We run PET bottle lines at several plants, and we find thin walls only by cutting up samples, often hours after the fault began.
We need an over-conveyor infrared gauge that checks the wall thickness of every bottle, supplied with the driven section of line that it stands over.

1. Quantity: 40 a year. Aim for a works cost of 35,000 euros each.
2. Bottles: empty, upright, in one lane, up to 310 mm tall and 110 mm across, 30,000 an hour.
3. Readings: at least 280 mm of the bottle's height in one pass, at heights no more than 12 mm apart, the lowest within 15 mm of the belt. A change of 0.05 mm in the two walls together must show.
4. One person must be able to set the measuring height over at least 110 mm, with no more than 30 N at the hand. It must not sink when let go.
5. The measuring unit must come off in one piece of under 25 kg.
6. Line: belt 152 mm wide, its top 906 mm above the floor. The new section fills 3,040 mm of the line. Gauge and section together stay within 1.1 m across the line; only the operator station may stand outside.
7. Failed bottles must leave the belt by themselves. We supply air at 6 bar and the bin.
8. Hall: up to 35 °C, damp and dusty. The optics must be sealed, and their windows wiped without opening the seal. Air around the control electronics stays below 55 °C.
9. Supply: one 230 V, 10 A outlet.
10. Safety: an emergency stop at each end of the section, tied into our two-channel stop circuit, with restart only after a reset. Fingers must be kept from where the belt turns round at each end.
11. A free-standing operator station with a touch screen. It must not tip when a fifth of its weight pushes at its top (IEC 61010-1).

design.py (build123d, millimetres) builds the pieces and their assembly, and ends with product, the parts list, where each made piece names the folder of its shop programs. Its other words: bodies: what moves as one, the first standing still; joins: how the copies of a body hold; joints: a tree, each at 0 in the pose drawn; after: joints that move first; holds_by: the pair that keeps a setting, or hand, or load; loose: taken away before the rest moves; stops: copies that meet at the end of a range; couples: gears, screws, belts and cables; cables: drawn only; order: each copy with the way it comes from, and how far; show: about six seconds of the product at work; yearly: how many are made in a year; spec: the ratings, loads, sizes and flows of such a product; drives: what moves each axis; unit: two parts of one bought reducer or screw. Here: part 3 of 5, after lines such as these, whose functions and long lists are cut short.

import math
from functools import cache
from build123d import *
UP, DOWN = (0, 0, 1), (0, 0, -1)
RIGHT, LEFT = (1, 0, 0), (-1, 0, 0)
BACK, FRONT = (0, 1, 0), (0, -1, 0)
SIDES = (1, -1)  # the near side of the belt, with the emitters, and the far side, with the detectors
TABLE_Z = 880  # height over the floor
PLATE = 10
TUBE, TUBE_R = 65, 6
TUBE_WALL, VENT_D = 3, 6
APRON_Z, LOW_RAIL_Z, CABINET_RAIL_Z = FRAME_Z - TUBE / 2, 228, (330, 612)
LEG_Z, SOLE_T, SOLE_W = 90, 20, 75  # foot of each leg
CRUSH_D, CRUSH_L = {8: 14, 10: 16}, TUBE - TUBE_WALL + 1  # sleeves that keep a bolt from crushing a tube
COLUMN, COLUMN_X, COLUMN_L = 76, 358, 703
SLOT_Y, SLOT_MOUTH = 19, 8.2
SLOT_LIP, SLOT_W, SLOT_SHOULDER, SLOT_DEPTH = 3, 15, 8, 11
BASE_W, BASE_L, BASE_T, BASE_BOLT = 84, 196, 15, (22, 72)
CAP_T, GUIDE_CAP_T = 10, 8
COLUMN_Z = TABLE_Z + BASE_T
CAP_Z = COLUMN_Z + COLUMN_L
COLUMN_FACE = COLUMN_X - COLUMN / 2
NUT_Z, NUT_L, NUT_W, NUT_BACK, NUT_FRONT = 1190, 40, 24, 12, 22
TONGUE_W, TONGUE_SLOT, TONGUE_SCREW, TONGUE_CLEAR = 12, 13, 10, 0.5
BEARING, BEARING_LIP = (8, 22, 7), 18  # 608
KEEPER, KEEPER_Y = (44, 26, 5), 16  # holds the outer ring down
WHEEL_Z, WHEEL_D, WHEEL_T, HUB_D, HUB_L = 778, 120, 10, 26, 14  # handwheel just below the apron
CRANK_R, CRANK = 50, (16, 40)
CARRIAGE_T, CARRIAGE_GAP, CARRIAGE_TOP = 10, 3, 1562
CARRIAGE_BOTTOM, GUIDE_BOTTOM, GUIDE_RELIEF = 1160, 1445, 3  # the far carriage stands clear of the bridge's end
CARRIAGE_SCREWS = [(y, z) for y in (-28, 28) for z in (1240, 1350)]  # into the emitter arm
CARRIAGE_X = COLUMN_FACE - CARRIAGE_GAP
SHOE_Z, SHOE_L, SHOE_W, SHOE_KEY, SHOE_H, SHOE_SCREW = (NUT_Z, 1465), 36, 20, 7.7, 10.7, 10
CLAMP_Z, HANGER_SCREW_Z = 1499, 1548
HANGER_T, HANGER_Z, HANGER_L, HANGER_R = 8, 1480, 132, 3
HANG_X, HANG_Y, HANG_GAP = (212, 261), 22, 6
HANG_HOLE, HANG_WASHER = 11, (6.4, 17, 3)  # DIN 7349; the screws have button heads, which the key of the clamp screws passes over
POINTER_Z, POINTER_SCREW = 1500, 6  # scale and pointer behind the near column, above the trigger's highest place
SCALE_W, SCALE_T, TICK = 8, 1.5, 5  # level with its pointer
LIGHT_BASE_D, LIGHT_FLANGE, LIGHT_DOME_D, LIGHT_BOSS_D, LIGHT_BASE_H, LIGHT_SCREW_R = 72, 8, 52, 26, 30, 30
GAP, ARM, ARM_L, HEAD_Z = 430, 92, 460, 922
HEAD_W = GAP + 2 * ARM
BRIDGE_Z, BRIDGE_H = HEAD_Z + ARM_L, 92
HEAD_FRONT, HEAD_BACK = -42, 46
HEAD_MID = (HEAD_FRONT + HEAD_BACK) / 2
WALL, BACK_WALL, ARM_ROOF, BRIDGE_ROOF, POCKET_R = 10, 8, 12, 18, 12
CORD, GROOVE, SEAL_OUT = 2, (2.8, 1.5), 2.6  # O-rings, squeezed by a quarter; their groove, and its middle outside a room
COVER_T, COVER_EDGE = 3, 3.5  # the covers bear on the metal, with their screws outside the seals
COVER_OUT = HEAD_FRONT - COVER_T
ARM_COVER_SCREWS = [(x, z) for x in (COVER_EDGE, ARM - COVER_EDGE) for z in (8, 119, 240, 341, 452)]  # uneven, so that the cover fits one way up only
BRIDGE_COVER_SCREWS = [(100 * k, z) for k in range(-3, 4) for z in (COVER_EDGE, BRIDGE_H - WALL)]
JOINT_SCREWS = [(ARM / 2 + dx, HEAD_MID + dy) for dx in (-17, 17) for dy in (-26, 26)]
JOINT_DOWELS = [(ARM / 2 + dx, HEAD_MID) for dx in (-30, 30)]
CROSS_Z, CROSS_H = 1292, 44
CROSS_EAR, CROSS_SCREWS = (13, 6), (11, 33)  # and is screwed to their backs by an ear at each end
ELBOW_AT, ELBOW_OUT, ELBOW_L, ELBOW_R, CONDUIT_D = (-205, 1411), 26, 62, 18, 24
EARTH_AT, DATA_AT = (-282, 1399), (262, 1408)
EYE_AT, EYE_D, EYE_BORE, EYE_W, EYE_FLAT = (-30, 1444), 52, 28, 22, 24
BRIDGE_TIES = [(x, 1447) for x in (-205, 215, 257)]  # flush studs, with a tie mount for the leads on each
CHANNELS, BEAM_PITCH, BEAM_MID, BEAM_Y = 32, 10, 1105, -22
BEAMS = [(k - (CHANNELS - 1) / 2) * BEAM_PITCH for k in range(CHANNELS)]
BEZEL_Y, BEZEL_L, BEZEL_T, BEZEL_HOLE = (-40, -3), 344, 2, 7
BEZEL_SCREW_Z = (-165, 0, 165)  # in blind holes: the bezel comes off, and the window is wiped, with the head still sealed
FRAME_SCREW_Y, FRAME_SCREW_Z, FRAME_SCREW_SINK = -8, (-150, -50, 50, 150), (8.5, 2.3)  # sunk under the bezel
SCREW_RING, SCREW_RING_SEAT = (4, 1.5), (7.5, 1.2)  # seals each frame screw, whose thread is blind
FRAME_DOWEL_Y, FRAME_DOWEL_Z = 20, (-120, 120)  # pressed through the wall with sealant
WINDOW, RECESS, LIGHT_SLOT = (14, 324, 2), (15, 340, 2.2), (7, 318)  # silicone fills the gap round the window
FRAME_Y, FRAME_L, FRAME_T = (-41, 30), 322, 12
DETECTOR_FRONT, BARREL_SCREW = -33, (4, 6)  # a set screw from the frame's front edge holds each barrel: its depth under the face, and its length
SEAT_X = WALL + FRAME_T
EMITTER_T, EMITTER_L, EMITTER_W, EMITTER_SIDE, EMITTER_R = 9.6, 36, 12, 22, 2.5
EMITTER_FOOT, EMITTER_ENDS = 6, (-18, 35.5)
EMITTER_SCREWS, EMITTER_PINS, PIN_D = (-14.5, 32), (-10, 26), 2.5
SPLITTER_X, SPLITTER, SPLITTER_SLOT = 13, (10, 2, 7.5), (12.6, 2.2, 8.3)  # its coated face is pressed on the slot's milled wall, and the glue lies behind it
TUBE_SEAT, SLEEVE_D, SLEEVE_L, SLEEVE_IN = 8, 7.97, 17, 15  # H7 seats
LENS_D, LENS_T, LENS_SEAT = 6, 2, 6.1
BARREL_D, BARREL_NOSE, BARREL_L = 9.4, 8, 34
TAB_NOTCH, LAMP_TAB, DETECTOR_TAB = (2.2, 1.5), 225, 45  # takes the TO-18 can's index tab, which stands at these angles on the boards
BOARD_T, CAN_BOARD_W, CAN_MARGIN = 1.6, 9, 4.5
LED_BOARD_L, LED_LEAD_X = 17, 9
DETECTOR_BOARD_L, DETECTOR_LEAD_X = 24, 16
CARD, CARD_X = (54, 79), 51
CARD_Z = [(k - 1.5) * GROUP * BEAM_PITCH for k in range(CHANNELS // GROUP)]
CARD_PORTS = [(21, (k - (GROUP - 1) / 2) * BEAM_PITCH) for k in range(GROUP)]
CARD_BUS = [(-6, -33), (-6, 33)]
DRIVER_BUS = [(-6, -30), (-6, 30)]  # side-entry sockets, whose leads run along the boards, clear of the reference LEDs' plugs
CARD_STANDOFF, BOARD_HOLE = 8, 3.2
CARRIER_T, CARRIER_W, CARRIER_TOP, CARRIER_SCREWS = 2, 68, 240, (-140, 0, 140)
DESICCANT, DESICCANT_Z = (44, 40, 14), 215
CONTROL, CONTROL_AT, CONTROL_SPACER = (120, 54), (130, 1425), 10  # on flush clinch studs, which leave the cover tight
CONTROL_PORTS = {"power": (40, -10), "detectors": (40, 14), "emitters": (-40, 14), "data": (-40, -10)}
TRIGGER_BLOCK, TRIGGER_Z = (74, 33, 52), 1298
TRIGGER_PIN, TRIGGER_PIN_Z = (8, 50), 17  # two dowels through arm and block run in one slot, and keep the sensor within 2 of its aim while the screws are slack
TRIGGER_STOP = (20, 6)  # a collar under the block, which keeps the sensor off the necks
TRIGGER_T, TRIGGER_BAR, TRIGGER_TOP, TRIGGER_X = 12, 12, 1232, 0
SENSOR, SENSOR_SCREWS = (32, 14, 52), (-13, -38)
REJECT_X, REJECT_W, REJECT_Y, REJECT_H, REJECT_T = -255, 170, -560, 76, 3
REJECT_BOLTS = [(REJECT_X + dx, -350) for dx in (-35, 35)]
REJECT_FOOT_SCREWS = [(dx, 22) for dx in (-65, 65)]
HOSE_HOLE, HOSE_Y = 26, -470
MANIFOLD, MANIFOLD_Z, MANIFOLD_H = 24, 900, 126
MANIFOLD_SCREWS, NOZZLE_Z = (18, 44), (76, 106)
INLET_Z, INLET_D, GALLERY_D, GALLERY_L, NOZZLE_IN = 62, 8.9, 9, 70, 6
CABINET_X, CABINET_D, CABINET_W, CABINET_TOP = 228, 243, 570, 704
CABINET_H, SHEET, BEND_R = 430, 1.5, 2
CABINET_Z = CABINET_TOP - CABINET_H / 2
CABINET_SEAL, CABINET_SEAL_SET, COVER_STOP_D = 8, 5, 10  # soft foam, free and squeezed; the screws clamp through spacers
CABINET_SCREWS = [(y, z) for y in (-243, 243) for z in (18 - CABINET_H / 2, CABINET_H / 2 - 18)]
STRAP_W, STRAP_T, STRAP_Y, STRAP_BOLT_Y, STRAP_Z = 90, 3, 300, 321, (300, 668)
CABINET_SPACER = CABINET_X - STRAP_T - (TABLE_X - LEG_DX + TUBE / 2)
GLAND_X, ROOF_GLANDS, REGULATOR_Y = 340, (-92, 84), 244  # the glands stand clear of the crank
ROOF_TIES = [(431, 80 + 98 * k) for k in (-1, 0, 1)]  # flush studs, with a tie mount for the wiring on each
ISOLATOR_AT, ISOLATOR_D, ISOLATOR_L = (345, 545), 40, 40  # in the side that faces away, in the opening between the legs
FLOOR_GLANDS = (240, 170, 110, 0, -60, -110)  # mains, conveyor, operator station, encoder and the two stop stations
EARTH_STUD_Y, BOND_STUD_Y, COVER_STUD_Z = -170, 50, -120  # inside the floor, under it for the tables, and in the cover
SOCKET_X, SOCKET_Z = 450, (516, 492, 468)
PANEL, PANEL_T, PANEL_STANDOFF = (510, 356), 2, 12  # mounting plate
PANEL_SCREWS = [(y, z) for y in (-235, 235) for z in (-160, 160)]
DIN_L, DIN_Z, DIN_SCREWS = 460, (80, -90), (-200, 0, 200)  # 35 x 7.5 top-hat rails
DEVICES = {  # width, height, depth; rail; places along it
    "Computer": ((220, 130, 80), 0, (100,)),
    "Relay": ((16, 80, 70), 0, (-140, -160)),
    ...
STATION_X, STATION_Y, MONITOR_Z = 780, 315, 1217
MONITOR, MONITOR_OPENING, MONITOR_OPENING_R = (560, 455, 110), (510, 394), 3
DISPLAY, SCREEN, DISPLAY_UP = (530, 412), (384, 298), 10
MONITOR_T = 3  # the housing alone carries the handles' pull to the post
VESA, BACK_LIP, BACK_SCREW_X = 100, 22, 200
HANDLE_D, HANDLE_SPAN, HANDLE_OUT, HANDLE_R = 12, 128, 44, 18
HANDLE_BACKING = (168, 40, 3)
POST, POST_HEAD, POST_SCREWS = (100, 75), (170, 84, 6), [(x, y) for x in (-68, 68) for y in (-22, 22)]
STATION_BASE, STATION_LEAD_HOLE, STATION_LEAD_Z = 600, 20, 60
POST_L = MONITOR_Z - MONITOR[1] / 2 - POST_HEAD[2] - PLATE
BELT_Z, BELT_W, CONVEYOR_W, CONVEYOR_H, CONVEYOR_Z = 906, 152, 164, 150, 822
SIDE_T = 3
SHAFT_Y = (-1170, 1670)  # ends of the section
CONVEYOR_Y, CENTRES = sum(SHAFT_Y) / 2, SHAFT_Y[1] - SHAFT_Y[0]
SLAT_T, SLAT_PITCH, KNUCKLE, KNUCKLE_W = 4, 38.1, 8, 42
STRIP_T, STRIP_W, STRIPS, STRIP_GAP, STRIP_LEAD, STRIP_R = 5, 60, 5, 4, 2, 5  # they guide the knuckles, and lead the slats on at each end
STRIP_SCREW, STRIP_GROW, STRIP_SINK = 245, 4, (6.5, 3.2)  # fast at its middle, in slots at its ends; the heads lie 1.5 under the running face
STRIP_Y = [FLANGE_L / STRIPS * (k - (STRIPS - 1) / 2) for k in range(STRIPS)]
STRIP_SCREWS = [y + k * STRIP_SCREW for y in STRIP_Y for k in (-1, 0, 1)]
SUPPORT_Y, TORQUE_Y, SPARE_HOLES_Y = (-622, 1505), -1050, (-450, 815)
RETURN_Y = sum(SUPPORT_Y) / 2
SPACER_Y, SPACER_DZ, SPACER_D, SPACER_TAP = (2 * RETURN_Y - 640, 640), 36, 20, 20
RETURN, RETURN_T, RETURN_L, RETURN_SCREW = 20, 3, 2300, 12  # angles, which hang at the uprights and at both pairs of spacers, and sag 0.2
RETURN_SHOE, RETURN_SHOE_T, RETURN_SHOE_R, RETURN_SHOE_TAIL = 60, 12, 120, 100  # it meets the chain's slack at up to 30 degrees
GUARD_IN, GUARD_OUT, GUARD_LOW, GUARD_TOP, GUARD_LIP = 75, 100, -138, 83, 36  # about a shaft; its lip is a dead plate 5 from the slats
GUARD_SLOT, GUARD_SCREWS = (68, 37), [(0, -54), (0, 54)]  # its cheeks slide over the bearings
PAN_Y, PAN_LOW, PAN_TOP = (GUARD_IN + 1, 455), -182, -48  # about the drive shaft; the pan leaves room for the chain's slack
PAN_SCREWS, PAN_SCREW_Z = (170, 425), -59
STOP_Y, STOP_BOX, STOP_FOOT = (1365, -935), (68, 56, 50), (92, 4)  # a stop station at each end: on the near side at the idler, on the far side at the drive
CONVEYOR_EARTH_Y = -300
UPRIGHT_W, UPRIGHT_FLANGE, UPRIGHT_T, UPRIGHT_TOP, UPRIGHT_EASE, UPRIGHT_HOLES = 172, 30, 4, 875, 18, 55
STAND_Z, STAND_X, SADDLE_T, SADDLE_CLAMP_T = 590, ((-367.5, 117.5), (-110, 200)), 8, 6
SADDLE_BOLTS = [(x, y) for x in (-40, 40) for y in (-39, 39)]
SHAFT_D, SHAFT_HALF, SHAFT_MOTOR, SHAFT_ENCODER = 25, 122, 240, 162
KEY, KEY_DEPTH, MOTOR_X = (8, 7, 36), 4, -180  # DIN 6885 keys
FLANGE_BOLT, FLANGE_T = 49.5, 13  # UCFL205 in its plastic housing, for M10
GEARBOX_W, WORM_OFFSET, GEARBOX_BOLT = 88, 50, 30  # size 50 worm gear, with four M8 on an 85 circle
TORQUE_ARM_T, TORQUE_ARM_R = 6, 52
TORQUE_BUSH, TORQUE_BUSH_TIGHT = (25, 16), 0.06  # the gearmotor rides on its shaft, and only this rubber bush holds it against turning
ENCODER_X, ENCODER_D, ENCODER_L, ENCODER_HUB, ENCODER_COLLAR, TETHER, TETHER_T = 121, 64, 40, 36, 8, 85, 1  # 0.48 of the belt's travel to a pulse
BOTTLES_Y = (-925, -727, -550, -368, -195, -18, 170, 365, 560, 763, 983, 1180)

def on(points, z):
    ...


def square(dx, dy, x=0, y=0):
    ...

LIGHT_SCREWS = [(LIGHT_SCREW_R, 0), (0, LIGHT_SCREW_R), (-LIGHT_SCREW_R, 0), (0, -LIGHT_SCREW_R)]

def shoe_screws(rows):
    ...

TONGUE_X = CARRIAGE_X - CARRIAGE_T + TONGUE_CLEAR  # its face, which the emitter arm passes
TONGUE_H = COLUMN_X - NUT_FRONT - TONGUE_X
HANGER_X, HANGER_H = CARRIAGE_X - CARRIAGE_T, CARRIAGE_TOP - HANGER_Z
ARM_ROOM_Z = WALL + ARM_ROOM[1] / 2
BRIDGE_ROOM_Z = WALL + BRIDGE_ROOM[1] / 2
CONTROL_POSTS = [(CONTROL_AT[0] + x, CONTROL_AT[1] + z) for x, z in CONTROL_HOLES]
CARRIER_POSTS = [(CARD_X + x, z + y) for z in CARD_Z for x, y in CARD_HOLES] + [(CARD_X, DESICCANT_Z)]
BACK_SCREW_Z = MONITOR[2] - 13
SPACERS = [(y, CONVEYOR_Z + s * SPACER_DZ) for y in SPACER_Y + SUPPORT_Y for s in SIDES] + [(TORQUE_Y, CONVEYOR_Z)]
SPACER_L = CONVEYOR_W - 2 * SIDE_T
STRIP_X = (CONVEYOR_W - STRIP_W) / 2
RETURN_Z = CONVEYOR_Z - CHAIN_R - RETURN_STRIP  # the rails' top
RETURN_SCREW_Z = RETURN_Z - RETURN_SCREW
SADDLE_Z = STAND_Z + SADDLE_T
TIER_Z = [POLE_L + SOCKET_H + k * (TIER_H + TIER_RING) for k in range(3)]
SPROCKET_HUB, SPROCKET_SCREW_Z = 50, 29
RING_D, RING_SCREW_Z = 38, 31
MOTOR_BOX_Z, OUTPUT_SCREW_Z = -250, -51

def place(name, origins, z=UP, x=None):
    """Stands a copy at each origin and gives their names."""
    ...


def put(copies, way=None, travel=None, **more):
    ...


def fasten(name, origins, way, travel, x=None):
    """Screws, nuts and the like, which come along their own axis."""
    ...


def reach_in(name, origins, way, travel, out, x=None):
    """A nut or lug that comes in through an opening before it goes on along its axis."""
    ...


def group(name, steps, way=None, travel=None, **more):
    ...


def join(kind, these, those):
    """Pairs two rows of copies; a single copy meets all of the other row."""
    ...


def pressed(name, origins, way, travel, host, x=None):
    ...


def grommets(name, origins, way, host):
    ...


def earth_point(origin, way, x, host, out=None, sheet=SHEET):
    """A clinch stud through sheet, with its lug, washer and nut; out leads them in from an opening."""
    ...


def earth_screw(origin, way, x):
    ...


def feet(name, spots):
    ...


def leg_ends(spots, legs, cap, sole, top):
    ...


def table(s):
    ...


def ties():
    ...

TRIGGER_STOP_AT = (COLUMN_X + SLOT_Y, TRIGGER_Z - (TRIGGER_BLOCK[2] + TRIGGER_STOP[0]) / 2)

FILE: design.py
def column_unit(s):
    """A column with its top open for the head."""
    x, out, drive = s * COLUMN_X, (s, 0, 0), s > 0
    post = place("Drive column" if drive else "Guide column", [(x, 0, COLUMN_Z)], UP, out)
    foot = place("Column foot", [(x, 0, TABLE_Z)], UP, out)
    steps = [put(post)]
    if drive:
        bush = place("Bush", [(x, 0, TABLE_Z)])
        join("press", bush, foot)
        steps += group("bushed foot", [put(foot), put(bush, DOWN, 20)], DOWN, 30)
    else:
        steps.append(put(foot, DOWN, 30))
    steps.append(fasten("Column screw", on(square(SLOT_Y, SLOT_Y, x), TABLE_Z), DOWN, 45))
    if drive:
        scale = place("Scale", [(COLUMN_FACE + SLOT_LIP + SCALE_W / 2, COLUMN / 2, POINTER_Z)], BACK, UP)
        join("glue", scale, post)
        t_nuts = lambda spots: put(place("Trigger T-nut", [(u, COLUMN / 2 - SLOT_LIP, z) for u, z in spots], BACK, UP), UP, 360)
        steps += [t_nuts([TRIGGER_STOP_AT]), t_nuts([(x + k * SLOT_Y, TRIGGER_Z) for k in SIDES]),
                  put(place("Lead screw", [(x, 0, COLUMN_Z)]) + place("Lead nut", [(x, 0, NUT_Z)]), UP, 840),
                  fasten("Tongue", [(TONGUE_X + TONGUE_H, 0, NUT_Z)], LEFT, 40, UP), fasten("Tongue screw", [(TONGUE_X, 0, NUT_Z + k * TONGUE_SCREW) for k in SIDES], LEFT, 60), put(scale, BACK, 20)]
    return group("drive column" if drive else "guide column", steps, UP, 130) + [fasten("Foot screw", on(square(*BASE_BOLT, x), COLUMN_Z), UP, 40)]


def carriage_unit(s):
    """A carriage with its shoes, hanger and clamps, as it is screwed to the head on the bench."""
    out, inward, drive, face = (s, 0, 0), (-s, 0, 0), s > 0, s * HANGER_X
    screws = lambda name, x, rows: fasten(name, [(x, y, NUT_Z + z) for z, y in shoe_screws(rows)], inward, 30)
    across = lambda x, z: [(x, k * SLOT_Y, z) for k in SIDES]
    steps = [put(place("Carriage" if drive else "Guide carriage", [(s * CARRIAGE_X, 0, NUT_Z)], inward, UP)),
             put(place("Shoe", across(s * CARRIAGE_X, SHOE_Z[0 if drive else 1]), out, UP), out, 20)]
    if drive:
        steps += [put(place("Hook shoe", across(CARRIAGE_X + SHOE_H, SHOE_Z[1]), inward, UP), out, 20), screws("Shoe screw", face, SHOE_Z)]
    else:
        steps.append(screws("Carriage screw", face + s * GUIDE_RELIEF, SHOE_Z[1:]))
    steps += [put(place("Hanger", [(face, 0, HANGER_Z)], UP, out), inward, 30), fasten("Hanger screw", across(face - s * HANGER_T, HANGER_SCREW_Z), inward, 40),
              put(place("Clamp pad", [(s * CARRIAGE_X, 0, CLAMP_Z)], out, UP), out, 20), put(place("Clamp T-nut", across(s * (COLUMN_FACE + SLOT_LIP), CLAMP_Z), inward, UP), out, 20),
              fasten("Clamp screw", across(face - s * HANGER_T, CLAMP_Z), inward, 50)]
    spots, top = [(s * x, k * HANG_Y) for k in SIDES for x in HANG_X], HANGER_Z + HANGER_T
    return [fasten("Hang spacer", on(spots, HANGER_Z - HANG_GAP), UP, 20), *group("near carriage" if drive else "far carriage", steps, path=[[0, 0, 5], [150 * s, 0, 0]]),
            *([fasten("Carriage screw", [(CARRIAGE_X, y, z) for y, z in CARRIAGE_SCREWS], out, 25)] if drive else []),
            fasten("Hang washer", on(spots, top), UP, 20), fasten("Hang screw", on(spots, top + HANG_WASHER[2]), UP, 40)]


def column_tops():
    """What follows once the head stands on the tongue."""
    x, top, edge = COLUMN_X, CAP_Z + CAP_T, CARRIAGE_X - CARRIAGE_T / 2
    outer, inner = (place(ring, [(x, 0, top - BEARING[2])]) for ring in ("Bearing outer ring", "Bearing inner ring"))
    return [put(place("Drive cap", [(x, 0, CAP_Z)]), UP, 40), fasten("Column screw", on(square(SLOT_Y, SLOT_Y, x), top), UP, 45), put(outer + inner, UP, 30),
            fasten("Bearing nut", [(x, 0, top)], UP, 25), fasten("Bearing keeper", [(x, 0, top)], UP, 25, RIGHT),
            fasten("Keeper screw", [(x, k * KEEPER_Y, top + KEEPER[2]) for k in SIDES], UP, 30),
            put(place("Light base", [(x, 0, top)]), UP, 30), fasten("Light screw", [(x + u, v, top + LIGHT_FLANGE) for u, v in LIGHT_SCREWS], UP, 40),
            put(place("Guide cap", [(-x, 0, CAP_Z)]), UP, 30), fasten("Column screw", on(square(SLOT_Y, SLOT_Y, -x), CAP_Z + GUIDE_CAP_T), UP, 45),
            fasten("Notch screw", [(edge, COLUMN / 2, NUT_Z)], BACK, 60), put(place("Pointer", [(edge, COLUMN / 2, POINTER_Z)], BACK, UP), BACK, 20),
            fasten("Pointer screw", [(edge, COLUMN / 2 + SHEET, POINTER_Z + k * POINTER_SCREW) for k in SIDES], BACK, 20)]


def handwheel():
    wheel = [put(place("Handwheel", [(COLUMN_X, 0, WHEEL_Z)])), fasten("Crank handle", [(COLUMN_X - CRANK_R, 0, WHEEL_Z)], DOWN, 20)]
    return group("crank", wheel, DOWN, 60) + [fasten("Handwheel screw", [(COLUMN_X - HUB_D / 2 + 1, 0, WHEEL_Z + WHEEL_T + HUB_L / 2)], LEFT, 20)]


def stack_light():
    z = CAP_Z + CAP_T + LIGHT_BASE_H
    parts = place("Light body", [(COLUMN_X, 0, z)])
    for colour, up in zip(("Green", "Amber", "Red"), TIER_Z):
        parts += place(colour + " lens", [(COLUMN_X, 0, z + up)])
    return [put(parts, UP, 30)]


def bonded_tube(piece, glass, board, origin, way, x, length, tab):
    """A sleeve or barrel with its lens at the front and its board behind."""
    along = lambda d: [tuple(Vector(origin) + Vector(way) * d)]
    notch = Vector(x).rotate(Axis((0, 0, 0), way), tab)
    tube, lens, back = place(piece, [origin], way, notch), place(glass, along(length - LENS_T), way), place(board, along(-BOARD_T), way, x)
    join("glue", lens + back, tube)
    return tube, [put(tube), put(lens, way, 10), put(back, tuple(-v for v in way), 15)]


EMITTER_X = GAP / 2 + SEAT_X
ABSORPTION_AT = (EMITTER_X + EMITTER_L + SLEEVE_L - SLEEVE_IN, BEAM_Y)  # rear ends of the two sleeves
REFERENCE_AT = (EMITTER_X + SPLITTER_X, BEAM_Y + EMITTER_SIDE + SLEEVE_L - SLEEVE_IN)
BARREL_X = -(EMITTER_X + BARREL_L - BARREL_NOSE)
CARRIER_Y = FRAME_Y[1] + CARRIER_T
CARD_Y = CARRIER_Y - CARD_STANDOFF


def emitters(frame):
    zs, seated = [BEAM_MID + z for z in BEAMS], (SPLITTER_SLOT[1] - SPLITTER[1]) / 2 * math.sin(math.radians(45))
    steps = [pressed("Emitter pin", [(EMITTER_X - 5, BEAM_Y + y, z) for z in zs for y in EMITTER_PINS], RIGHT, 15, frame)]
    for k, z in enumerate(zs, 1):
        body = place("Emitter body", [(EMITTER_X, BEAM_Y, z)])
        splitter = place("Splitter", [(EMITTER_X + SPLITTER_X - seated, BEAM_Y + seated, z + EMITTER_T / 2 - SPLITTER_SLOT[2])], UP, (1, 1, 0))
        first, a = bonded_tube("Sleeve", "Lens", "Absorption LED board", (*ABSORPTION_AT, z), LEFT, BACK, SLEEVE_L, LAMP_TAB)
        second, b = bonded_tube("Sleeve", "Lens", "Reference LED board", (*REFERENCE_AT, z), FRONT, RIGHT, SLEEVE_L, LAMP_TAB)
        join("glue", splitter + first + second, body)
        steps += group(f"emitter {k}", [put(body), put(splitter, UP, 15), *group(f"absorption lamp {k}", a, RIGHT, 25), *group(f"reference lamp {k}", b, BACK, 25)], RIGHT, 70)
    return steps + [fasten("Emitter screw", [(EMITTER_X + EMITTER_FOOT, BEAM_Y + y, z) for z in zs for y in EMITTER_SCREWS], RIGHT, 60)]


def detectors():
    steps = []
    for k, z in enumerate(BEAMS, 1):
        steps += group(f"detector {k}", bonded_tube("Barrel", "Focusing lens", "Detector board", (BARREL_X, BEAM_Y, BEAM_MID + z), RIGHT, BACK, BARREL_L, DETECTOR_TAB)[1], LEFT, 50)
    return steps + [fasten("Barrel screw", [(BARREL_SCREW[0] - EMITTER_X, BEAM_Y - SLEEVE_D / 2 - BARREL_SCREW[1], BEAM_MID + z) for z in BEAMS], FRONT, 15)]


def optics(s):
    kind, x0 = "emitter" if s > 0 else "detector", s * GAP / 2
    frame = place(kind.title() + " frame", [(x0 + s * WALL, 0, BEAM_MID)], (s, 0, 0), (0, 0, -s))
    carrier = place("Carrier", [(x0, CARRIER_Y if s > 0 else FRAME_Y[1], BEAM_MID)], (0, -s, 0), (s, 0, 0))
    posts = [(x0 + s * x, BEAM_MID + z) for x, z in CARRIER_POSTS]
    cards = [put(carrier), pressed("Card standoff", [(x, CARRIER_Y, z) for x, z in posts], FRONT, 15, carrier),
             put(place("Driver board" if s > 0 else "Sensor board", [(x0 + s * CARD_X, CARD_Y, BEAM_MID + z) for z in CARD_Z], FRONT, (s, 0, 0)), FRONT, 20),
             fasten("Card screw", [(x, CARD_Y - BOARD_T, z) for x, z in posts[:-1]], FRONT, 20),
             put(place("Desiccant", [(posts[-1][0], CARD_Y, posts[-1][1])], FRONT, RIGHT), FRONT, 20),
             fasten("Desiccant screw", [(posts[-1][0], CARD_Y - DESICCANT[2], posts[-1][1])], FRONT, 30)]
    steps = [put(frame), *(emitters(frame) if s > 0 else detectors()), *group(kind + " cards", cards, BACK, 40),
             fasten("Carrier screw", [(x0 + s * (WALL + FRAME_T / 2), CARRIER_Y, BEAM_MID + z) for z in CARRIER_SCREWS], BACK, 20),
             fasten("Screw ring", [(x0 + s * (WALL + SCREW_RING_SEAT[1] / 2), FRAME_SCREW_Y, BEAM_MID + z) for z in FRAME_SCREW_Z], (-s, 0, 0), 10)]
    return group(kind + " optics", steps, path=[[3.5 * s, 0, 0], [0, -120, 0]])


CONTROL_Y = HEAD_FRONT + CONTROL_SPACER


def bridge_cover():
    cover = place("Bridge cover", [(0, HEAD_FRONT, BRIDGE_Z)], FRONT, RIGHT)
    spot = lambda p, y: [(p[0], y, p[1])]
    steps = [put(cover), pressed("Control stud", [(x, COVER_OUT, z) for x, z in CONTROL_POSTS + BRIDGE_TIES], BACK, 20, cover),
             fasten("Control standoff", [(x, HEAD_FRONT, z) for x, z in CONTROL_POSTS], BACK, 20),
             fasten("Tie mount", [(x, HEAD_FRONT, z) for x, z in BRIDGE_TIES], BACK, 20),
             *earth_point(spot(EARTH_AT, HEAD_FRONT)[0], FRONT, (0.5, 0, -0.866), cover, sheet=COVER_T),
             fasten("Elbow", spot(ELBOW_AT, COVER_OUT), FRONT, 30, RIGHT), fasten("Conduit nut", spot(ELBOW_AT, HEAD_FRONT), BACK, 20, RIGHT),
             fasten("Data plug", spot(DATA_AT, COVER_OUT), FRONT, 20, RIGHT), fasten("Socket nut", spot(DATA_AT, HEAD_FRONT), BACK, 20, RIGHT),
             put(place("Conduit eye", [(EYE_AT[0] - EYE_W / 2, COVER_OUT - EYE_FLAT, EYE_AT[1])], RIGHT, BACK), FRONT, 20),
             fasten("Sealing washer", spot(EYE_AT, HEAD_FRONT), BACK, 10), fasten("Eye screw", spot(EYE_AT, HEAD_FRONT + 1), BACK, 25),
             put(place("Control board", spot(CONTROL_AT, CONTROL_Y), BACK, LEFT), BACK, 20),
             fasten("Card screw", [(x, CONTROL_Y + BOARD_T, z) for x, z in CONTROL_POSTS], BACK, 20)]
    return group("bridge front", steps, FRONT, 60)

def head():
    steps, seal_y = [put(place("Bridge", [(0, 0, BRIDGE_Z)]))], HEAD_FRONT + GROOVE[1] / 2
    for s in SIDES:
        x0, inward, kind = s * GAP / 2, (-s, 0, 0), "Emitter arm" if s > 0 else "Detector arm"
        housing = place(kind, [(x0, 0, HEAD_Z)])
        window = place("Window", [(x0 + s * RECESS[2], BEAM_Y, BEAM_MID)], inward, UP)
        join("glue", window, housing)
        steps += group(kind.lower(), [put(housing), put(window, inward, 20),
                                      pressed("Frame dowel", [(x0 + s * 13, FRAME_DOWEL_Y, BEAM_MID + z) for z in FRAME_DOWEL_Z], inward, 25, housing),
                                      pressed("Arm dowel", [(x0 + s * x, y, BRIDGE_Z - 6) for x, y in JOINT_DOWELS], UP, 20, housing),
                                      fasten("O-ring", [(x0 + s * ARM / 2, HEAD_MID, BRIDGE_Z - GROOVE[1] / 2)], UP, 15)], DOWN, 30)
        screws = [(x0 + s * x, y) for x, y in JOINT_SCREWS]
        steps += [fasten("Arm screw", on(screws, BRIDGE_Z + WALL), UP, 120), fasten("Access plug", on(screws, BRIDGE_Z + BRIDGE_H), UP, 20)]
    steps += [put(place("Cross member", [(0, HEAD_MID, CROSS_Z)]), BACK, 110),
              fasten("Cross screw", [(s * (GAP + WALL) / 2, HEAD_BACK + CROSS_EAR[1], CROSS_Z + z) for s in SIDES for z in CROSS_SCREWS], BACK, 30)]
    for s in SIDES:
        x0, inward, left = s * GAP / 2, (-s, 0, 0), min(s * GAP / 2, s * HEAD_W / 2)
        steps += [*optics(s), fasten("Frame screw", [(x0 + s * FRAME_SCREW_SINK[1], FRAME_SCREW_Y, BEAM_MID + z) for z in FRAME_SCREW_Z], inward, 40),
                  put(place("Bezel", [(x0, 0, BEAM_MID)], inward, (0, 0, s)), inward, 20),
                  fasten("Cover screw", [(x0 - s * BEZEL_T, FRAME_SCREW_Y, BEAM_MID + z) for z in BEZEL_SCREW_Z], inward, 25),
                  put(place("Arm seal", [(left + ARM / 2, seal_y, HEAD_Z + ARM_ROOM_Z)], FRONT, RIGHT), FRONT, 20),
                  put(place("Arm cover", [(left, HEAD_FRONT, HEAD_Z)], FRONT, RIGHT), FRONT, 20),
                  fasten("Cover screw", [(left + x, COVER_OUT, HEAD_Z + z) for x, z in ARM_COVER_SCREWS], FRONT, 25)]
    steps += [put(place("Bridge seal", [(0, seal_y, BRIDGE_Z + BRIDGE_ROOM_Z)], FRONT, RIGHT), FRONT, 20), *bridge_cover(),
              fasten("Cover screw", [(x, COVER_OUT, BRIDGE_Z + z) for x, z in BRIDGE_COVER_SCREWS], FRONT, 25)]
    return group("head", steps + carriage_unit(1) + carriage_unit(-1), UP, 720)


TRIGGER_Y = COLUMN / 2 + TRIGGER_BLOCK[1]


def trigger():
    (x, z), back = TRIGGER_STOP_AT, TRIGGER_Y + TRIGGER_T
    seat = place("Trigger block", [(COLUMN_X, TRIGGER_Y, TRIGGER_Z)], FRONT, RIGHT)
    steps = [put(seat), pressed("Trigger pin", [(COLUMN_X - SLOT_Y, back, TRIGGER_Z + k * TRIGGER_PIN_Z) for k in SIDES], FRONT, 60, seat),
             put(place("Trigger arm", [(COLUMN_X, back, TRIGGER_Z)], FRONT, RIGHT), BACK, 25), put(place("Trigger sensor", [(TRIGGER_X, TRIGGER_Y, TRIGGER_TOP)]), FRONT, 20),
             fasten("Sensor screw", [(TRIGGER_X, back, TRIGGER_TOP + v) for v in SENSOR_SCREWS], BACK, 25)]
    return [fasten("Trigger stop", [(x, COLUMN / 2, z)], BACK, 20), fasten("Trigger stop screw", [(x, COLUMN / 2 + TRIGGER_STOP[1], z)], BACK, 30), *group("trigger", steps, BACK, 60),
            fasten("Trigger screw", [(COLUMN_X + k * SLOT_Y, back, TRIGGER_Z) for k in SIDES], BACK, 70)]


MANIFOLD_Y, NOZZLE_X = REJECT_Y + REJECT_T + MANIFOLD / 2, REJECT_X + MANIFOLD / 2 - NOZZLE_IN
VALVE_AT = (REJECT_X, MANIFOLD_Y + MANIFOLD / 2, MANIFOLD_Z + INLET_Z)


def rejector():
    z = TABLE_Z + PLATE
    manifold = place("Manifold", [(REJECT_X, MANIFOLD_Y, MANIFOLD_Z)])
    nozzles = place("Nozzle", [(NOZZLE_X, MANIFOLD_Y, MANIFOLD_Z + up) for up in NOZZLE_Z], RIGHT)
    join("solder", nozzles, manifold)
    blower = [put(manifold), put(nozzles, RIGHT, 20), fasten("Port plug", [(REJECT_X, MANIFOLD_Y, MANIFOLD_Z + MANIFOLD_H)], UP, 20), fasten("Valve", [VALVE_AT], BACK, 20, DOWN)]
    arm = place("Reject arm", [(REJECT_X, REJECT_Y, TABLE_Z)])
    steps = [put(arm), grommets("Hose grommet", [(REJECT_X, HOSE_Y, z)], UP, arm), put(place("Reject bracket", [(REJECT_X, REJECT_Y, z)]), UP, 30),
             fasten("Bracket screw", [(REJECT_X + x, REJECT_Y + y, z + REJECT_T) for x, y in REJECT_FOOT_SCREWS], UP, 30), *group("blower", blower, UP, 100),
             fasten("Manifold screw", [(REJECT_X, REJECT_Y, MANIFOLD_Z + up) for up in MANIFOLD_SCREWS], FRONT, 25)]
    return group("rejector", steps, UP, 200) + [fasten("Reject screw", on(REJECT_BOLTS, z), UP, 40)]


CABINET_FRONT, CABINET_BOTTOM = CABINET_X + CABINET_D, CABINET_TOP - CABINET_H
DIN_X = CABINET_X + PANEL_STANDOFF + PANEL_T


def cabinet():
    body = place("Cabinet body", [(CABINET_X, 0, CABINET_Z)], RIGHT, BACK)
    roof, floor = place("Cabinet roof", [(CABINET_X, 0, CABINET_TOP)], DOWN, RIGHT), place("Cabinet floor", [(CABINET_X, 0, CABINET_BOTTOM)])
    straps = place("Cabinet strap", [(CABINET_X - STRAP_T, STRAP_Y, STRAP_Z[0])], RIGHT, BACK) + place("Cabinet strap", [(CABINET_X, -STRAP_Y, STRAP_Z[0])], LEFT, FRONT)
    join("weld", roof + floor + straps, body)
    corners = [(y, CABINET_Z + z) for y, z in CABINET_SCREWS]
    steps, front = [put(body)], [(CABINET_D, 0, 0)]
    for name, end, s in (("roof", roof, 1), ("floor", floor, -1)):
        nuts = pressed("Clinch nut M5", [(CABINET_FRONT - SHEET, y, z) for y, z in corners if s * (z - CABINET_Z) > 0], LEFT, 10, end)
        steps += group(name, [put(end), nuts], (0, 0, s), 50)
    steps += [put(straps, LEFT, 20),
              pressed("Panel standoff", [(CABINET_X, y, CABINET_Z + z) for y, z in PANEL_SCREWS], RIGHT, 20, body),
              pressed("Control stud", on(ROOF_TIES, CABINET_TOP), DOWN, 20, roof), reach_in("Tie mount", on(ROOF_TIES, CABINET_TOP - SHEET), DOWN, 45, front),
              *earth_point((GLAND_X, EARTH_STUD_Y, CABINET_BOTTOM), UP, BACK, floor, front), *earth_point((GLAND_X, BOND_STUD_Y, CABINET_BOTTOM + SHEET), DOWN, LEFT, floor)]
    for fitting, nut, way, spots in (("Conduit fitting", "Conduit nut", UP, [(GLAND_X, ROOF_GLANDS[0], CABINET_TOP)]),
                                     ("Lead gland", "Conduit nut", UP, [(GLAND_X, ROOF_GLANDS[1], CABINET_TOP)]),
                                     ("Regulator", "Socket nut", UP, [(GLAND_X, REGULATOR_Y, CABINET_TOP)]),
                                     ("Gland", "Gland nut", DOWN, [(GLAND_X, y, CABINET_BOTTOM) for y in FLOOR_GLANDS]),
                                     ("Service socket", "Socket nut", FRONT, [(SOCKET_X, -CABINET_W / 2, z) for z in SOCKET_Z])):
        steps += [fasten(fitting, spots, way, 25, RIGHT), reach_in(nut, [tuple(Vector(p) - Vector(way) * SHEET) for p in spots], tuple(-v for v in way), 45, front, RIGHT)]
    rails = place("DIN rail", [(DIN_X, 0, CABINET_Z + z) for z in DIN_Z], RIGHT, BACK)
    sheet, fixings = place("Mounting plate", [(DIN_X - PANEL_T, 0, CABINET_Z)], RIGHT, BACK), [(y, CABINET_Z + z) for y in DIN_SCREWS for z in DIN_Z]
    panel = [put(sheet), pressed("Clinch nut M4", [(DIN_X - PANEL_T, y, z) for y, z in fixings], LEFT, 10, sheet), put(rails, RIGHT, 20),
             fasten("Rail screw", [(DIN_X + 1, y, z) for y, z in fixings], RIGHT, 20)]
    units = []
    for name, (size, row, ys) in DEVICES.items():
        copies = place(name, [(DIN_X, y, CABINET_Z + DIN_Z[row]) for y in ys], RIGHT, BACK)
        join("snap", copies, [rails[row]])
        units += copies
    steps += [*group("panel", panel + [put(units, RIGHT, 30)], RIGHT, 270), fasten("Panel screw", [(DIN_X, y, CABINET_Z + z) for y, z in PANEL_SCREWS], RIGHT, 30)]
    steps += [fasten("Isolator", [(ISOLATOR_AT[0], CABINET_W / 2, ISOLATOR_AT[1])], BACK, 50, RIGHT),
              reach_in("Isolator nut", [(ISOLATOR_AT[0], CABINET_W / 2 - SHEET, ISOLATOR_AT[1])], FRONT, 45, front, RIGHT)]
    face = CABINET_FRONT + CABINET_SEAL_SET
    cover = place("Cabinet cover", [(face + SHEET, 0, CABINET_Z)], LEFT, BACK)
    seal = place("Cabinet seal", [(face, 0, CABINET_Z)], LEFT, BACK)
    join("glue", seal, cover)
    stops = place("Cover stop", [(face, y, z) for y, z in corners], LEFT)
    join("glue", stops, cover)
    lid = [put(cover), *earth_point((face + SHEET, EARTH_STUD_Y, CABINET_Z + COVER_STUD_Z), LEFT, DOWN, cover), put(seal, LEFT, 30), put(stops, LEFT, 20)]
    steps += [*group("sealed cover", lid, RIGHT, 40), fasten("Cabinet screw", [(face + SHEET, y, z) for y, z in corners], RIGHT, 25)]
    return steps


def hang_cabinet():
    bolts, back = [(s * STRAP_BOLT_Y, z) for s in SIDES for z in CABINET_RAIL_Z], CABINET_X - STRAP_T - CABINET_SPACER
    return group("cabinet", cabinet(), path=[[0, 0, 15], [320, 0, 0]]) + [
        put(place("Cabinet spacer", [(back, y, z) for y, z in bolts], RIGHT), UP, 80),
        fasten("Cabinet bolt", [(CABINET_X, y, z) for y, z in bolts], RIGHT, 110), fasten("Cabinet sleeve", [(back - TUBE_WALL, y, z) for y, z in bolts], LEFT, 90),
        fasten("Cabinet nut", [(back - TUBE_WALL - CRUSH_L, y, z) for y, z in bolts], LEFT, 25)]


POST_Y = STATION_Y + MONITOR[2] / 2


def station():
    w, h, d = MONITOR
    base, post, top = place("Station base", [(STATION_X, POST_Y, 0)]), place("Post", [(STATION_X, POST_Y, PLATE)]), place("Post head", [(STATION_X, POST_Y, PLATE + POST_L)])
    join("weld", base + top, post)
    housing, back = place("Monitor housing", [(STATION_X, STATION_Y, MONITOR_Z)], BACK, RIGHT), place("Monitor back", [(STATION_X, STATION_Y + d, MONITOR_Z)], FRONT, RIGHT)
    bolts = [(STATION_X + x, POST_Y + y) for x, y in POST_SCREWS]
    monitor = [put(housing), pressed("Clinch nut M5", on(bolts, MONITOR_Z - h / 2 + MONITOR_T), UP, 15, housing),
               grommets("Grommet", [(STATION_X, POST_Y, MONITOR_Z - h / 2 + MONITOR_T)], UP, housing)]
    rear, closing = [put(back)], []
    for s in SIDES:
        spots = [(STATION_X + k * BACK_SCREW_X, STATION_Y + BACK_SCREW_Z) for k in SIDES]
        monitor += [fasten("Handle", [(STATION_X + s * w / 2, POST_Y, MONITOR_Z)], (s, 0, 0), 20, UP),
                    fasten("Handle backing", [(STATION_X + s * (w / 2 - MONITOR_T), POST_Y, MONITOR_Z)], (-s, 0, 0), 20, UP),
                    fasten("Handle screw", [(STATION_X + s * (w / 2 - MONITOR_T - HANDLE_BACKING[2]), POST_Y, MONITOR_Z + k * HANDLE_SPAN / 2) for k in SIDES], (-s, 0, 0), 25)]
        rear.append(pressed("Clinch nut M4", on(spots, MONITOR_Z + s * (h / 2 - MONITOR_T - SHEET)), (0, 0, -s), 15, back))
        closing.append(fasten("Back screw", on(spots, MONITOR_Z + s * h / 2), (0, 0, s), 20))
    computer, screen = (place(name, [(STATION_X, STATION_Y + MONITOR_T + sunk, MONITOR_Z + DISPLAY_UP)], BACK, RIGHT) for name, sunk in (("Panel computer", 0), ("Screen", 1)))
    join("glue", screen, computer)  # bonded by the unit's maker
    rear += [put(computer + screen, FRONT, 40),
             fasten("VESA screw", [(x, STATION_Y + d, z) for x, z in square(VESA / 2, VESA / 2, STATION_X, MONITOR_Z + DISPLAY_UP)], BACK, 20)]
    steps = [put(base), put(post, UP, 30), put(top, UP, 30), grommets("Post grommet", [(STATION_X, POST_Y + POST[1] / 2, STATION_LEAD_Z)], BACK, post),
             *group("monitor", monitor + group("display", rear, BACK, 140) + closing, UP, 30),
             fasten("Post screw", on(bolts, PLATE + POST_L), DOWN, 30)]
    return group("operator station", steps, RIGHT, 300)


def support(k):
    y = SUPPORT_Y[k]
    spots = [(x, y) for x in STAND_X[k]]
    legs, beam = place("Stand leg", on(spots, LEG_Z)), place(("Stand beam", "Rear beam")[k], [(STAND_X[k][0] + TUBE / 2, y, STAND_Z - TUBE / 2)], RIGHT, BACK)
    saddle = place("Saddle", [(0, y, STAND_Z)])
    uprights = [c for s in SIDES for c in place("Upright", [(s * CONVEYOR_W / 2, y, SADDLE_Z)], (s, 0, 0), (0, s, 0))]
    join("weld", legs, beam)
    join("weld", uprights, saddle)
    name, under = f"support {k + 1}", STAND_Z - TUBE - SADDLE_CLAMP_T
    steps = [put(legs), put(beam, UP, 100), *leg_ends(spots, legs, "Stand cap", "Stand sole", STAND_Z), *feet(name, spots),
             *group(name + " cradle", [put(saddle), put(uprights, UP, 30)], UP, 30), put(place("Saddle clamp", [(0, y, under)]), DOWN, 30),
             fasten("Saddle bolt", [(u, y + v, under) for u, v in SADDLE_BOLTS], DOWN, 100)]
    return group(name, steps, DOWN, 200)


def return_way(s):
    """A rail with its strip, its two shoes and the screws and nuts that hold them."""
    out, inward, half, along = (s, 0, 0), (-s, 0, 0), CONVEYOR_W / 2, (0, s, 0)
    rail, strip = (place(name, [(s * half, RETURN_Y, RETURN_Z)], inward, along) for name in ("Return rail", "Return strip"))
    join("clamp", strip, rail)
    web = half - RETURN_T
    shoes = place("Return shoe", [(s * web, RETURN_Y + s * RETURN_L / 2, RETURN_Z)], inward, along)
    shoes += place("Return shoe", [(s * (web - RETURN_SHOE_T), RETURN_Y - s * RETURN_L / 2, RETURN_Z)], out, (0, -s, 0))
    row = lambda x, ys: [(s * x, y, RETURN_SCREW_Z) for y in ys]
    return [*group("near return" if s > 0 else "far return", [put(rail), put(strip, FRONT, RETURN_L + 20)], FRONT, RETURN_L + 500), put(shoes, DOWN, 30),
            fasten("Return shoe screw", row(half + UPRIGHT_T, SUPPORT_Y), out, 40), fasten("Return screw", row(half + UPRIGHT_T, SPACER_Y), out, 30),
            fasten("Return nut", row(web - RETURN_SHOE_T, SUPPORT_Y) + row(web, SPACER_Y), inward, 20)]


def guard(y, k):
    """k is the way along y in which the conveyor's end points."""
    half, way = CONVEYOR_W / 2, (0, k, 0)
    wrap = place("Guard wrap", [(0, y + k * GUARD_OUT, CONVEYOR_Z)], (0, -k, 0), (k, 0, 0))
    cheeks = place("Guard cheek", [(k * half, y, CONVEYOR_Z), (-k * (half + SHEET), y, CONVEYOR_Z)], (k, 0, 0), way)
    join("weld", cheeks, wrap)
    sill = place("Guard sill", [(0, y - GUARD_IN, CONVEYOR_Z + GUARD_LOW + SHEET)], BACK, LEFT) if k > 0 else []  # at the drive the return pan does its work
    join("weld", sill, wrap)
    return group("idler guard" if k > 0 else "drive guard", [put(wrap), *([put(sill, FRONT, 20)] if sill else []), put(cheeks[:1], (k, 0, 0), 20), put(cheeks[1:], (-k, 0, 0), 20)], way, 200) + [
        fasten("Guard screw", [(s * (half + SHEET), y + k * u, CONVEYOR_Z + v) for u, v in GUARD_SCREWS], (s, 0, 0), 20) for s in SIDES]


def stop_station(s, y):
    out, x = (s, 0, 0), s * CONVEYOR_W / 2
    box, button = place("Stop box", [(x, y, CONVEYOR_Z)], out, (0, -s, 0)), place("Stop button", [(x + s * STOP_BOX[2], y + s * 10, CONVEYOR_Z)], out)
    return [put(box + button, out, 30), fasten("Stop box screw", [(x + s * STOP_FOOT[1], y, CONVEYOR_Z + k * SPACER_DZ) for k in SIDES], out, 20)]


TORQUE_ARM_X = MOTOR_X + GEARBOX_W / 2
TORQUE_BUSH_X = TORQUE_ARM_X + (TORQUE_ARM_T + TORQUE_BUSH[1]) / 2
TETHER_X = ENCODER_X + ENCODER_COLLAR


def conveyor():
    half, key_z = CONVEYOR_W / 2, CONVEYOR_Z + SHAFT_D / 2 - KEY_DEPTH
    sides = [place("Conveyor side", [(s * half, CONVEYOR_Y, CONVEYOR_Z)], (-s, 0, 0), BACK) for s in SIDES]
    spacers = place("Frame spacer", [(-SPACER_L / 2, y, z) for y, z in SPACERS], RIGHT)  # the sides are bare under them, so that they bond the frame
    steps, hung = [put(sides[0]), put(spacers, LEFT, 50), put(sides[1], LEFT, 50)], [(y, CONVEYOR_Z - SPACER_DZ) for y in SPACER_Y]
    for s in SIDES:
        free = [(y, CONVEYOR_Z + SPACER_DZ) for y in SPACER_Y] + [(TORQUE_Y, CONVEYOR_Z)] * (s > 0)
        steps += [fasten("Spacer screw", [(s * half, y, z) for y, z in free], (s, 0, 0), 30),
                  put(place("Wear strip", [(s * STRIP_X, CONVEYOR_Y + y, BELT_Z - SLAT_T - STRIP_T) for y in STRIP_Y], UP, (0, s, 0)), UP, 20),
                  fasten("Strip screw", [(s * STRIP_X, CONVEYOR_Y + y, BELT_Z - SLAT_T - STRIP_SINK[1]) for y in STRIP_SCREWS], UP, 20)]
    steps += support(0) + support(1)
    for s in SIDES:
        steps += [fasten("Return hanger", [(s * half, y, z) for y, z in hung], (s, 0, 0), 20, DOWN),
                  fasten("Support bolt", [(s * (half + UPRIGHT_T), y, z) for y, z in SPACERS if y in SUPPORT_Y or (y, z) in hung], (s, 0, 0), 35), *return_way(s)]
    for name, y, way in zip(("Drive shaft", "Idler shaft"), SHAFT_Y, (FRONT, BACK)):
        centre, k = [(0, y, CONVEYOR_Z)], way[1]  # each sprocket's set screw faces the open end
        steps += [put(place("Sprocket", centre, (-k, 0, 0), UP), way, 200),
                  *group(name.lower(), [put(place(name, centre, RIGHT, UP)), put(place("Key", [(0, y, key_z)], UP, RIGHT), UP, 20)], LEFT, 300),
                  fasten("Sprocket screw", [(-k * SPROCKET_SCREW_Z, y + k * (SHAFT_D / 2 + 12), CONVEYOR_Z)], way, 30)]
        for s in SIDES:
            out, seat, bolts = (s, 0, 0), [(s * half, y, CONVEYOR_Z)], [y + k * FLANGE_BOLT for k in SIDES]
            steps += [put(place("Flange housing", seat, out, (0, s, 0)) + place("Flange ring", seat, out, (0, s, 0)), out, 170),
                      fasten("Flange bolt", [(s * (half + FLANGE_T), v, CONVEYOR_Z) for v in bolts], out, 45),
                      reach_in("Flange nut", [(s * (half - SIDE_T), v, CONVEYOR_Z) for v in bolts], (-s, 0, 0), 20, [(0, 0, -40), (0, 170 * way[1], 0)]),
                      fasten("Ring screw", [(s * (half + RING_SCREW_Z), y, CONVEYOR_Z + SHAFT_D / 2 + 6)], UP, 25)]
    steps += [put(place("Chain", [(0, CONVEYOR_Y, CONVEYOR_Z)]), in_place="threaded"),
              put(place("Return pan", [(0, SHAFT_Y[0] + sum(PAN_Y) / 2, CONVEYOR_Z + PAN_LOW)]), DOWN, 150),
              *[fasten("Guard screw", [(s * (half + SHEET), SHAFT_Y[0] + u, CONVEYOR_Z + PAN_SCREW_Z) for u in PAN_SCREWS], (s, 0, 0), 20) for s in SIDES],
              *guard(SHAFT_Y[0], -1), *guard(SHAFT_Y[1], 1)]
    y, anchor = SHAFT_Y[0], lambda x: [(x, TORQUE_Y, CONVEYOR_Z)]
    motor, arm = [(MOTOR_X, y, CONVEYOR_Z)], place("Torque arm", [(TORQUE_ARM_X, y, CONVEYOR_Z)], RIGHT, BACK)
    drive = [put(place("Gearmotor", motor) + place("Gearmotor output", motor, RIGHT, UP)),
             *group("bushed arm", [put(arm), pressed("Torque bush", anchor(TORQUE_BUSH_X), LEFT, 20, arm)], RIGHT, 20),
             fasten("Gearbox bolt", [(TORQUE_ARM_X + TORQUE_ARM_T, v, z) for v, z in square(GEARBOX_BOLT, GEARBOX_BOLT, y, CONVEYOR_Z)], RIGHT, 30)]
    encoder, tether = [(ENCODER_X, y, CONVEYOR_Z)], lambda x: [(x, y + TETHER, CONVEYOR_Z)]
    steps += [put(place("Key", [(MOTOR_X, y, key_z)], UP, RIGHT), UP, 20), *group("drive", drive, LEFT, 170),
              fasten("Output screw", [(MOTOR_X + OUTPUT_SCREW_Z, y - SHAFT_D / 2 - 8, CONVEYOR_Z)], FRONT, 25),
              put(place("Torque spacer", anchor(-half), LEFT), BACK, 60), fasten("Torque bolt", anchor(TORQUE_BUSH_X - TORQUE_BUSH[1]), LEFT, 90),
              put(place("Encoder", encoder, RIGHT, BACK) + place("Encoder hub", encoder, RIGHT, BACK), RIGHT, 60), put(place("Tether spacer", tether(half), RIGHT), UP, 90),
              fasten("Tether screw", tether(TETHER_X + TETHER_T), RIGHT, 70), fasten("Encoder screw", [(ENCODER_X + ENCODER_COLLAR / 2, y, CONVEYOR_Z + SHAFT_D / 2 + 5)], UP, 25),
              *stop_station(1, STOP_Y[0]), *stop_station(-1, STOP_Y[1]), *earth_screw((half, CONVEYOR_EARTH_Y, CONVEYOR_Z), RIGHT, DOWN)]
    return group("conveyor", steps, UP, 1700)


ORDER = [*table(1), *table(-1), *ties(), *conveyor(), *column_unit(1), *column_unit(-1), *head(), *column_tops(), *handwheel(), *stack_light(), *hang_cabinet(), *trigger(),
         *rejector(), *station(), put(place("Bottle", [(0, y, BELT_Z) for y in BOTTLES_Y]), UP, 25)]


# Electrics
# Each cable holds all the cores of its circuit, out and back; the conduit is drawn as one cable, without the 5 V lead and the earth core inside it
# 230 V, 10 A, from the plant's outlet: cord, isolator, breaker and filter, then the two supplies and the inverter. The conveyor's motor, 1.9 A, hangs on the inverter.
# Earth: from the cord to the earth bar, and from there one lead to a clamp: filter, both supplies, inverter (and on through its cable to the motor), terminals (and on to
# head and operator station), cover and floor. From the floor's outer stud a lead goes to the rear tie bar, which bonds both tables, and from the front one to the conveyor.
# 24 V, 5 A, from its supply through fused terminals: computer, operator station, trigger, encoder, relays and valve. Three outputs of the computer light the stack's three lamps.
# 5 V, 6 A, from its supply through the conduit: the control board and its 2 A fuse, then the driver boards (64 LEDs, sixteen at a time at 50 mA) and the sensor boards (32 detectors).
# The sensor boards send to the control board by LVDS, and that to the computer by RS-422 through the data lead, with a TVS array on each pair; the trigger goes to an input of the computer.
# Conveyor: the operator starts and stops it and sets its speed on the screen; the computer sends these to the inverter over RS-485, and the inverter stops if that link is silent.
# The encoder goes to a counter of the computer, which follows each bottle by the belt's travel from the trigger past the beams to the nozzles, at any speed.
# Stop: both stop stations and the line's stop circuit lie in series on the safety relay's two channels. It cuts the inverter's torque and the valve's current, which shuts its air,
# and tells the computer, which drops its run command. After a stop or a loss of mains it closes only on a station's reset button, and the belt waits for a new start.
# The three sockets take the line's stop circuit, the ready signal and the plant's network.
# Air: from the plant through the regulator, at 6 bar, to the valve, the manifold and both nozzles. The hoses are drawn as cables

EARTH = "#9ab53c plastic"


def cable(d, finish, *points, body="frame"):
    """Each point is a place, or a place and a direction; a body's name holds for the points after it."""
    through = []
    for p in points:
        if isinstance(p, str):
            body = p
        else:
            through.append([body, *([list(p[0]), list(p[1])] if len(p) == 2 else [list(p)])])
    return {"d": d, "finish": finish, "through": through}


def terminal(name, row, shift=0, copy=0):
    """A clamp in a device's upper (1) or lower (-1) row."""
    (w, h, d), rail_index, ys = DEVICES[name]
    return DIN_X + d - 12, ys[copy] + shift, CABINET_Z + DIN_Z[rail_index] + row * (h / 2 - 6)


def isolator(row):
    return ISOLATOR_AT[0], CABINET_W / 2 - ISOLATOR_L, ISOLATOR_AT[1] + 10 * row


def wire(d, finish, a, b):
    """From terminal to terminal, in a bow in front of the devices."""
    bow = max(a[0], b[0]) + min(0.4 * math.dist(a, b) + 4 * d, 70)
    return cable(d, finish, (a, RIGHT), ((bow, (a[1] + b[1]) / 2, (a[2] + b[2]) / 2), tuple((Vector(0, b[1] - a[1], b[2] - a[2])).normalized())), (b, LEFT))


def head_cables():
    leads, face = [], CARD_Y - BOARD_T
    for z in (BEAM_MID + z for z in BEAMS):
        port = GAP / 2 + CARD_X + CARD_PORTS[0][0]
        for pin, colour in ((-0.5, "red plastic"), (0.5, "black plastic")):  # single cores, 1 mm apart in their plugs; red is the supply, on pin 1 of each can's board
            leads += [cable(0.8, colour, ((ABSORPTION_AT[0] + BOARD_T, BEAM_Y + LED_LEAD_X, z - pin), RIGHT), ((port + 1 + pin, face, z), BACK), body="head"),
                      cable(0.8, colour, ((REFERENCE_AT[0] + LED_LEAD_X, REFERENCE_AT[1] + BOARD_T, z + pin), BACK), ((port - 14, 10, z + pin), RIGHT), ((port - 1 + pin, face, z), BACK), body="head")]
        for pin, colour in ((-1, "red plastic"), (0, "black plastic"), (1, "white plastic")):
            leads.append(cable(0.8, colour, ((BARREL_X - BOARD_T, BEAM_Y + DETECTOR_LEAD_X, z + pin), LEFT), ((-port - pin, face, z), BACK), body="head"))
    board = lambda port: (CONTROL_AT[0] - CONTROL_PORTS[port][0], CONTROL_Y + BOARD_T, CONTROL_AT[1] + CONTROL_PORTS[port][1])
    for s, port, cores in zip(SIDES, ("emitters", "detectors"), (6, 8)):
        (u0, reach), axis = (DRIVER_BUS if s > 0 else CARD_BUS)[1], s * (GAP + ARM) / 2
        x, (rise, bow) = s * (GAP / 2 + CARD_X + u0), (2, 3) if s > 0 else (0, 10)
        leave, enter = (UP, UP) if s > 0 else (FRONT, BACK)
        for low, high in zip(CARD_Z, CARD_Z[1:]):
            for u in (x + 1.25 * (k - (cores - 1) / 2) for k in range(cores)):  # the jumper from board to board
                leads.append(cable(1, "light grey plastic", ((u, face - rise, BEAM_MID + low + reach), leave), ((u, face - bow, BEAM_MID + (low + high) / 2), UP),
                                   ((u, face - rise, BEAM_MID + high - reach), enter), body="head"))
        top, end = BEAM_MID + CARD_Z[-1] + reach, board(port)
        leads.append(cable(4, "light grey plastic", ((x, face - rise, top), leave), ((axis, HEAD_MID, top + (44 if s > 0 else 24)), UP), ((axis, HEAD_MID, BRIDGE_Z + WALL), UP),
                           ((axis - 45 * s, HEAD_MID, end[2]), (-s, 0, 0)), ((end[0] + 35 * s, HEAD_MID, end[2]), (-s, 0, 0)), (end, FRONT), body="head"))
    through_elbow = [((ELBOW_AT[0] + dx, COVER_OUT - ELBOW_OUT, ELBOW_AT[1]), LEFT) for dx in (ELBOW_L, ELBOW_R)] + [((ELBOW_AT[0], COVER_OUT - ELBOW_OUT + ELBOW_R, ELBOW_AT[1]), BACK)]
    for d, (x, z), port, way, y, before in ((5.5, ELBOW_AT, "power", 1, COVER_OUT + 12, through_elbow), (4, DATA_AT, "data", -1, COVER_OUT + 10, [])):
        end = board(port)
        leads.append(cable(d, "black plastic", *before, ((x, y, z), BACK), *(((u, 16, end[2]), (way, 0, 0)) for u in (x + 40 * way, end[0] - 45 * way)), (end, FRONT), body="head"))
    return leads
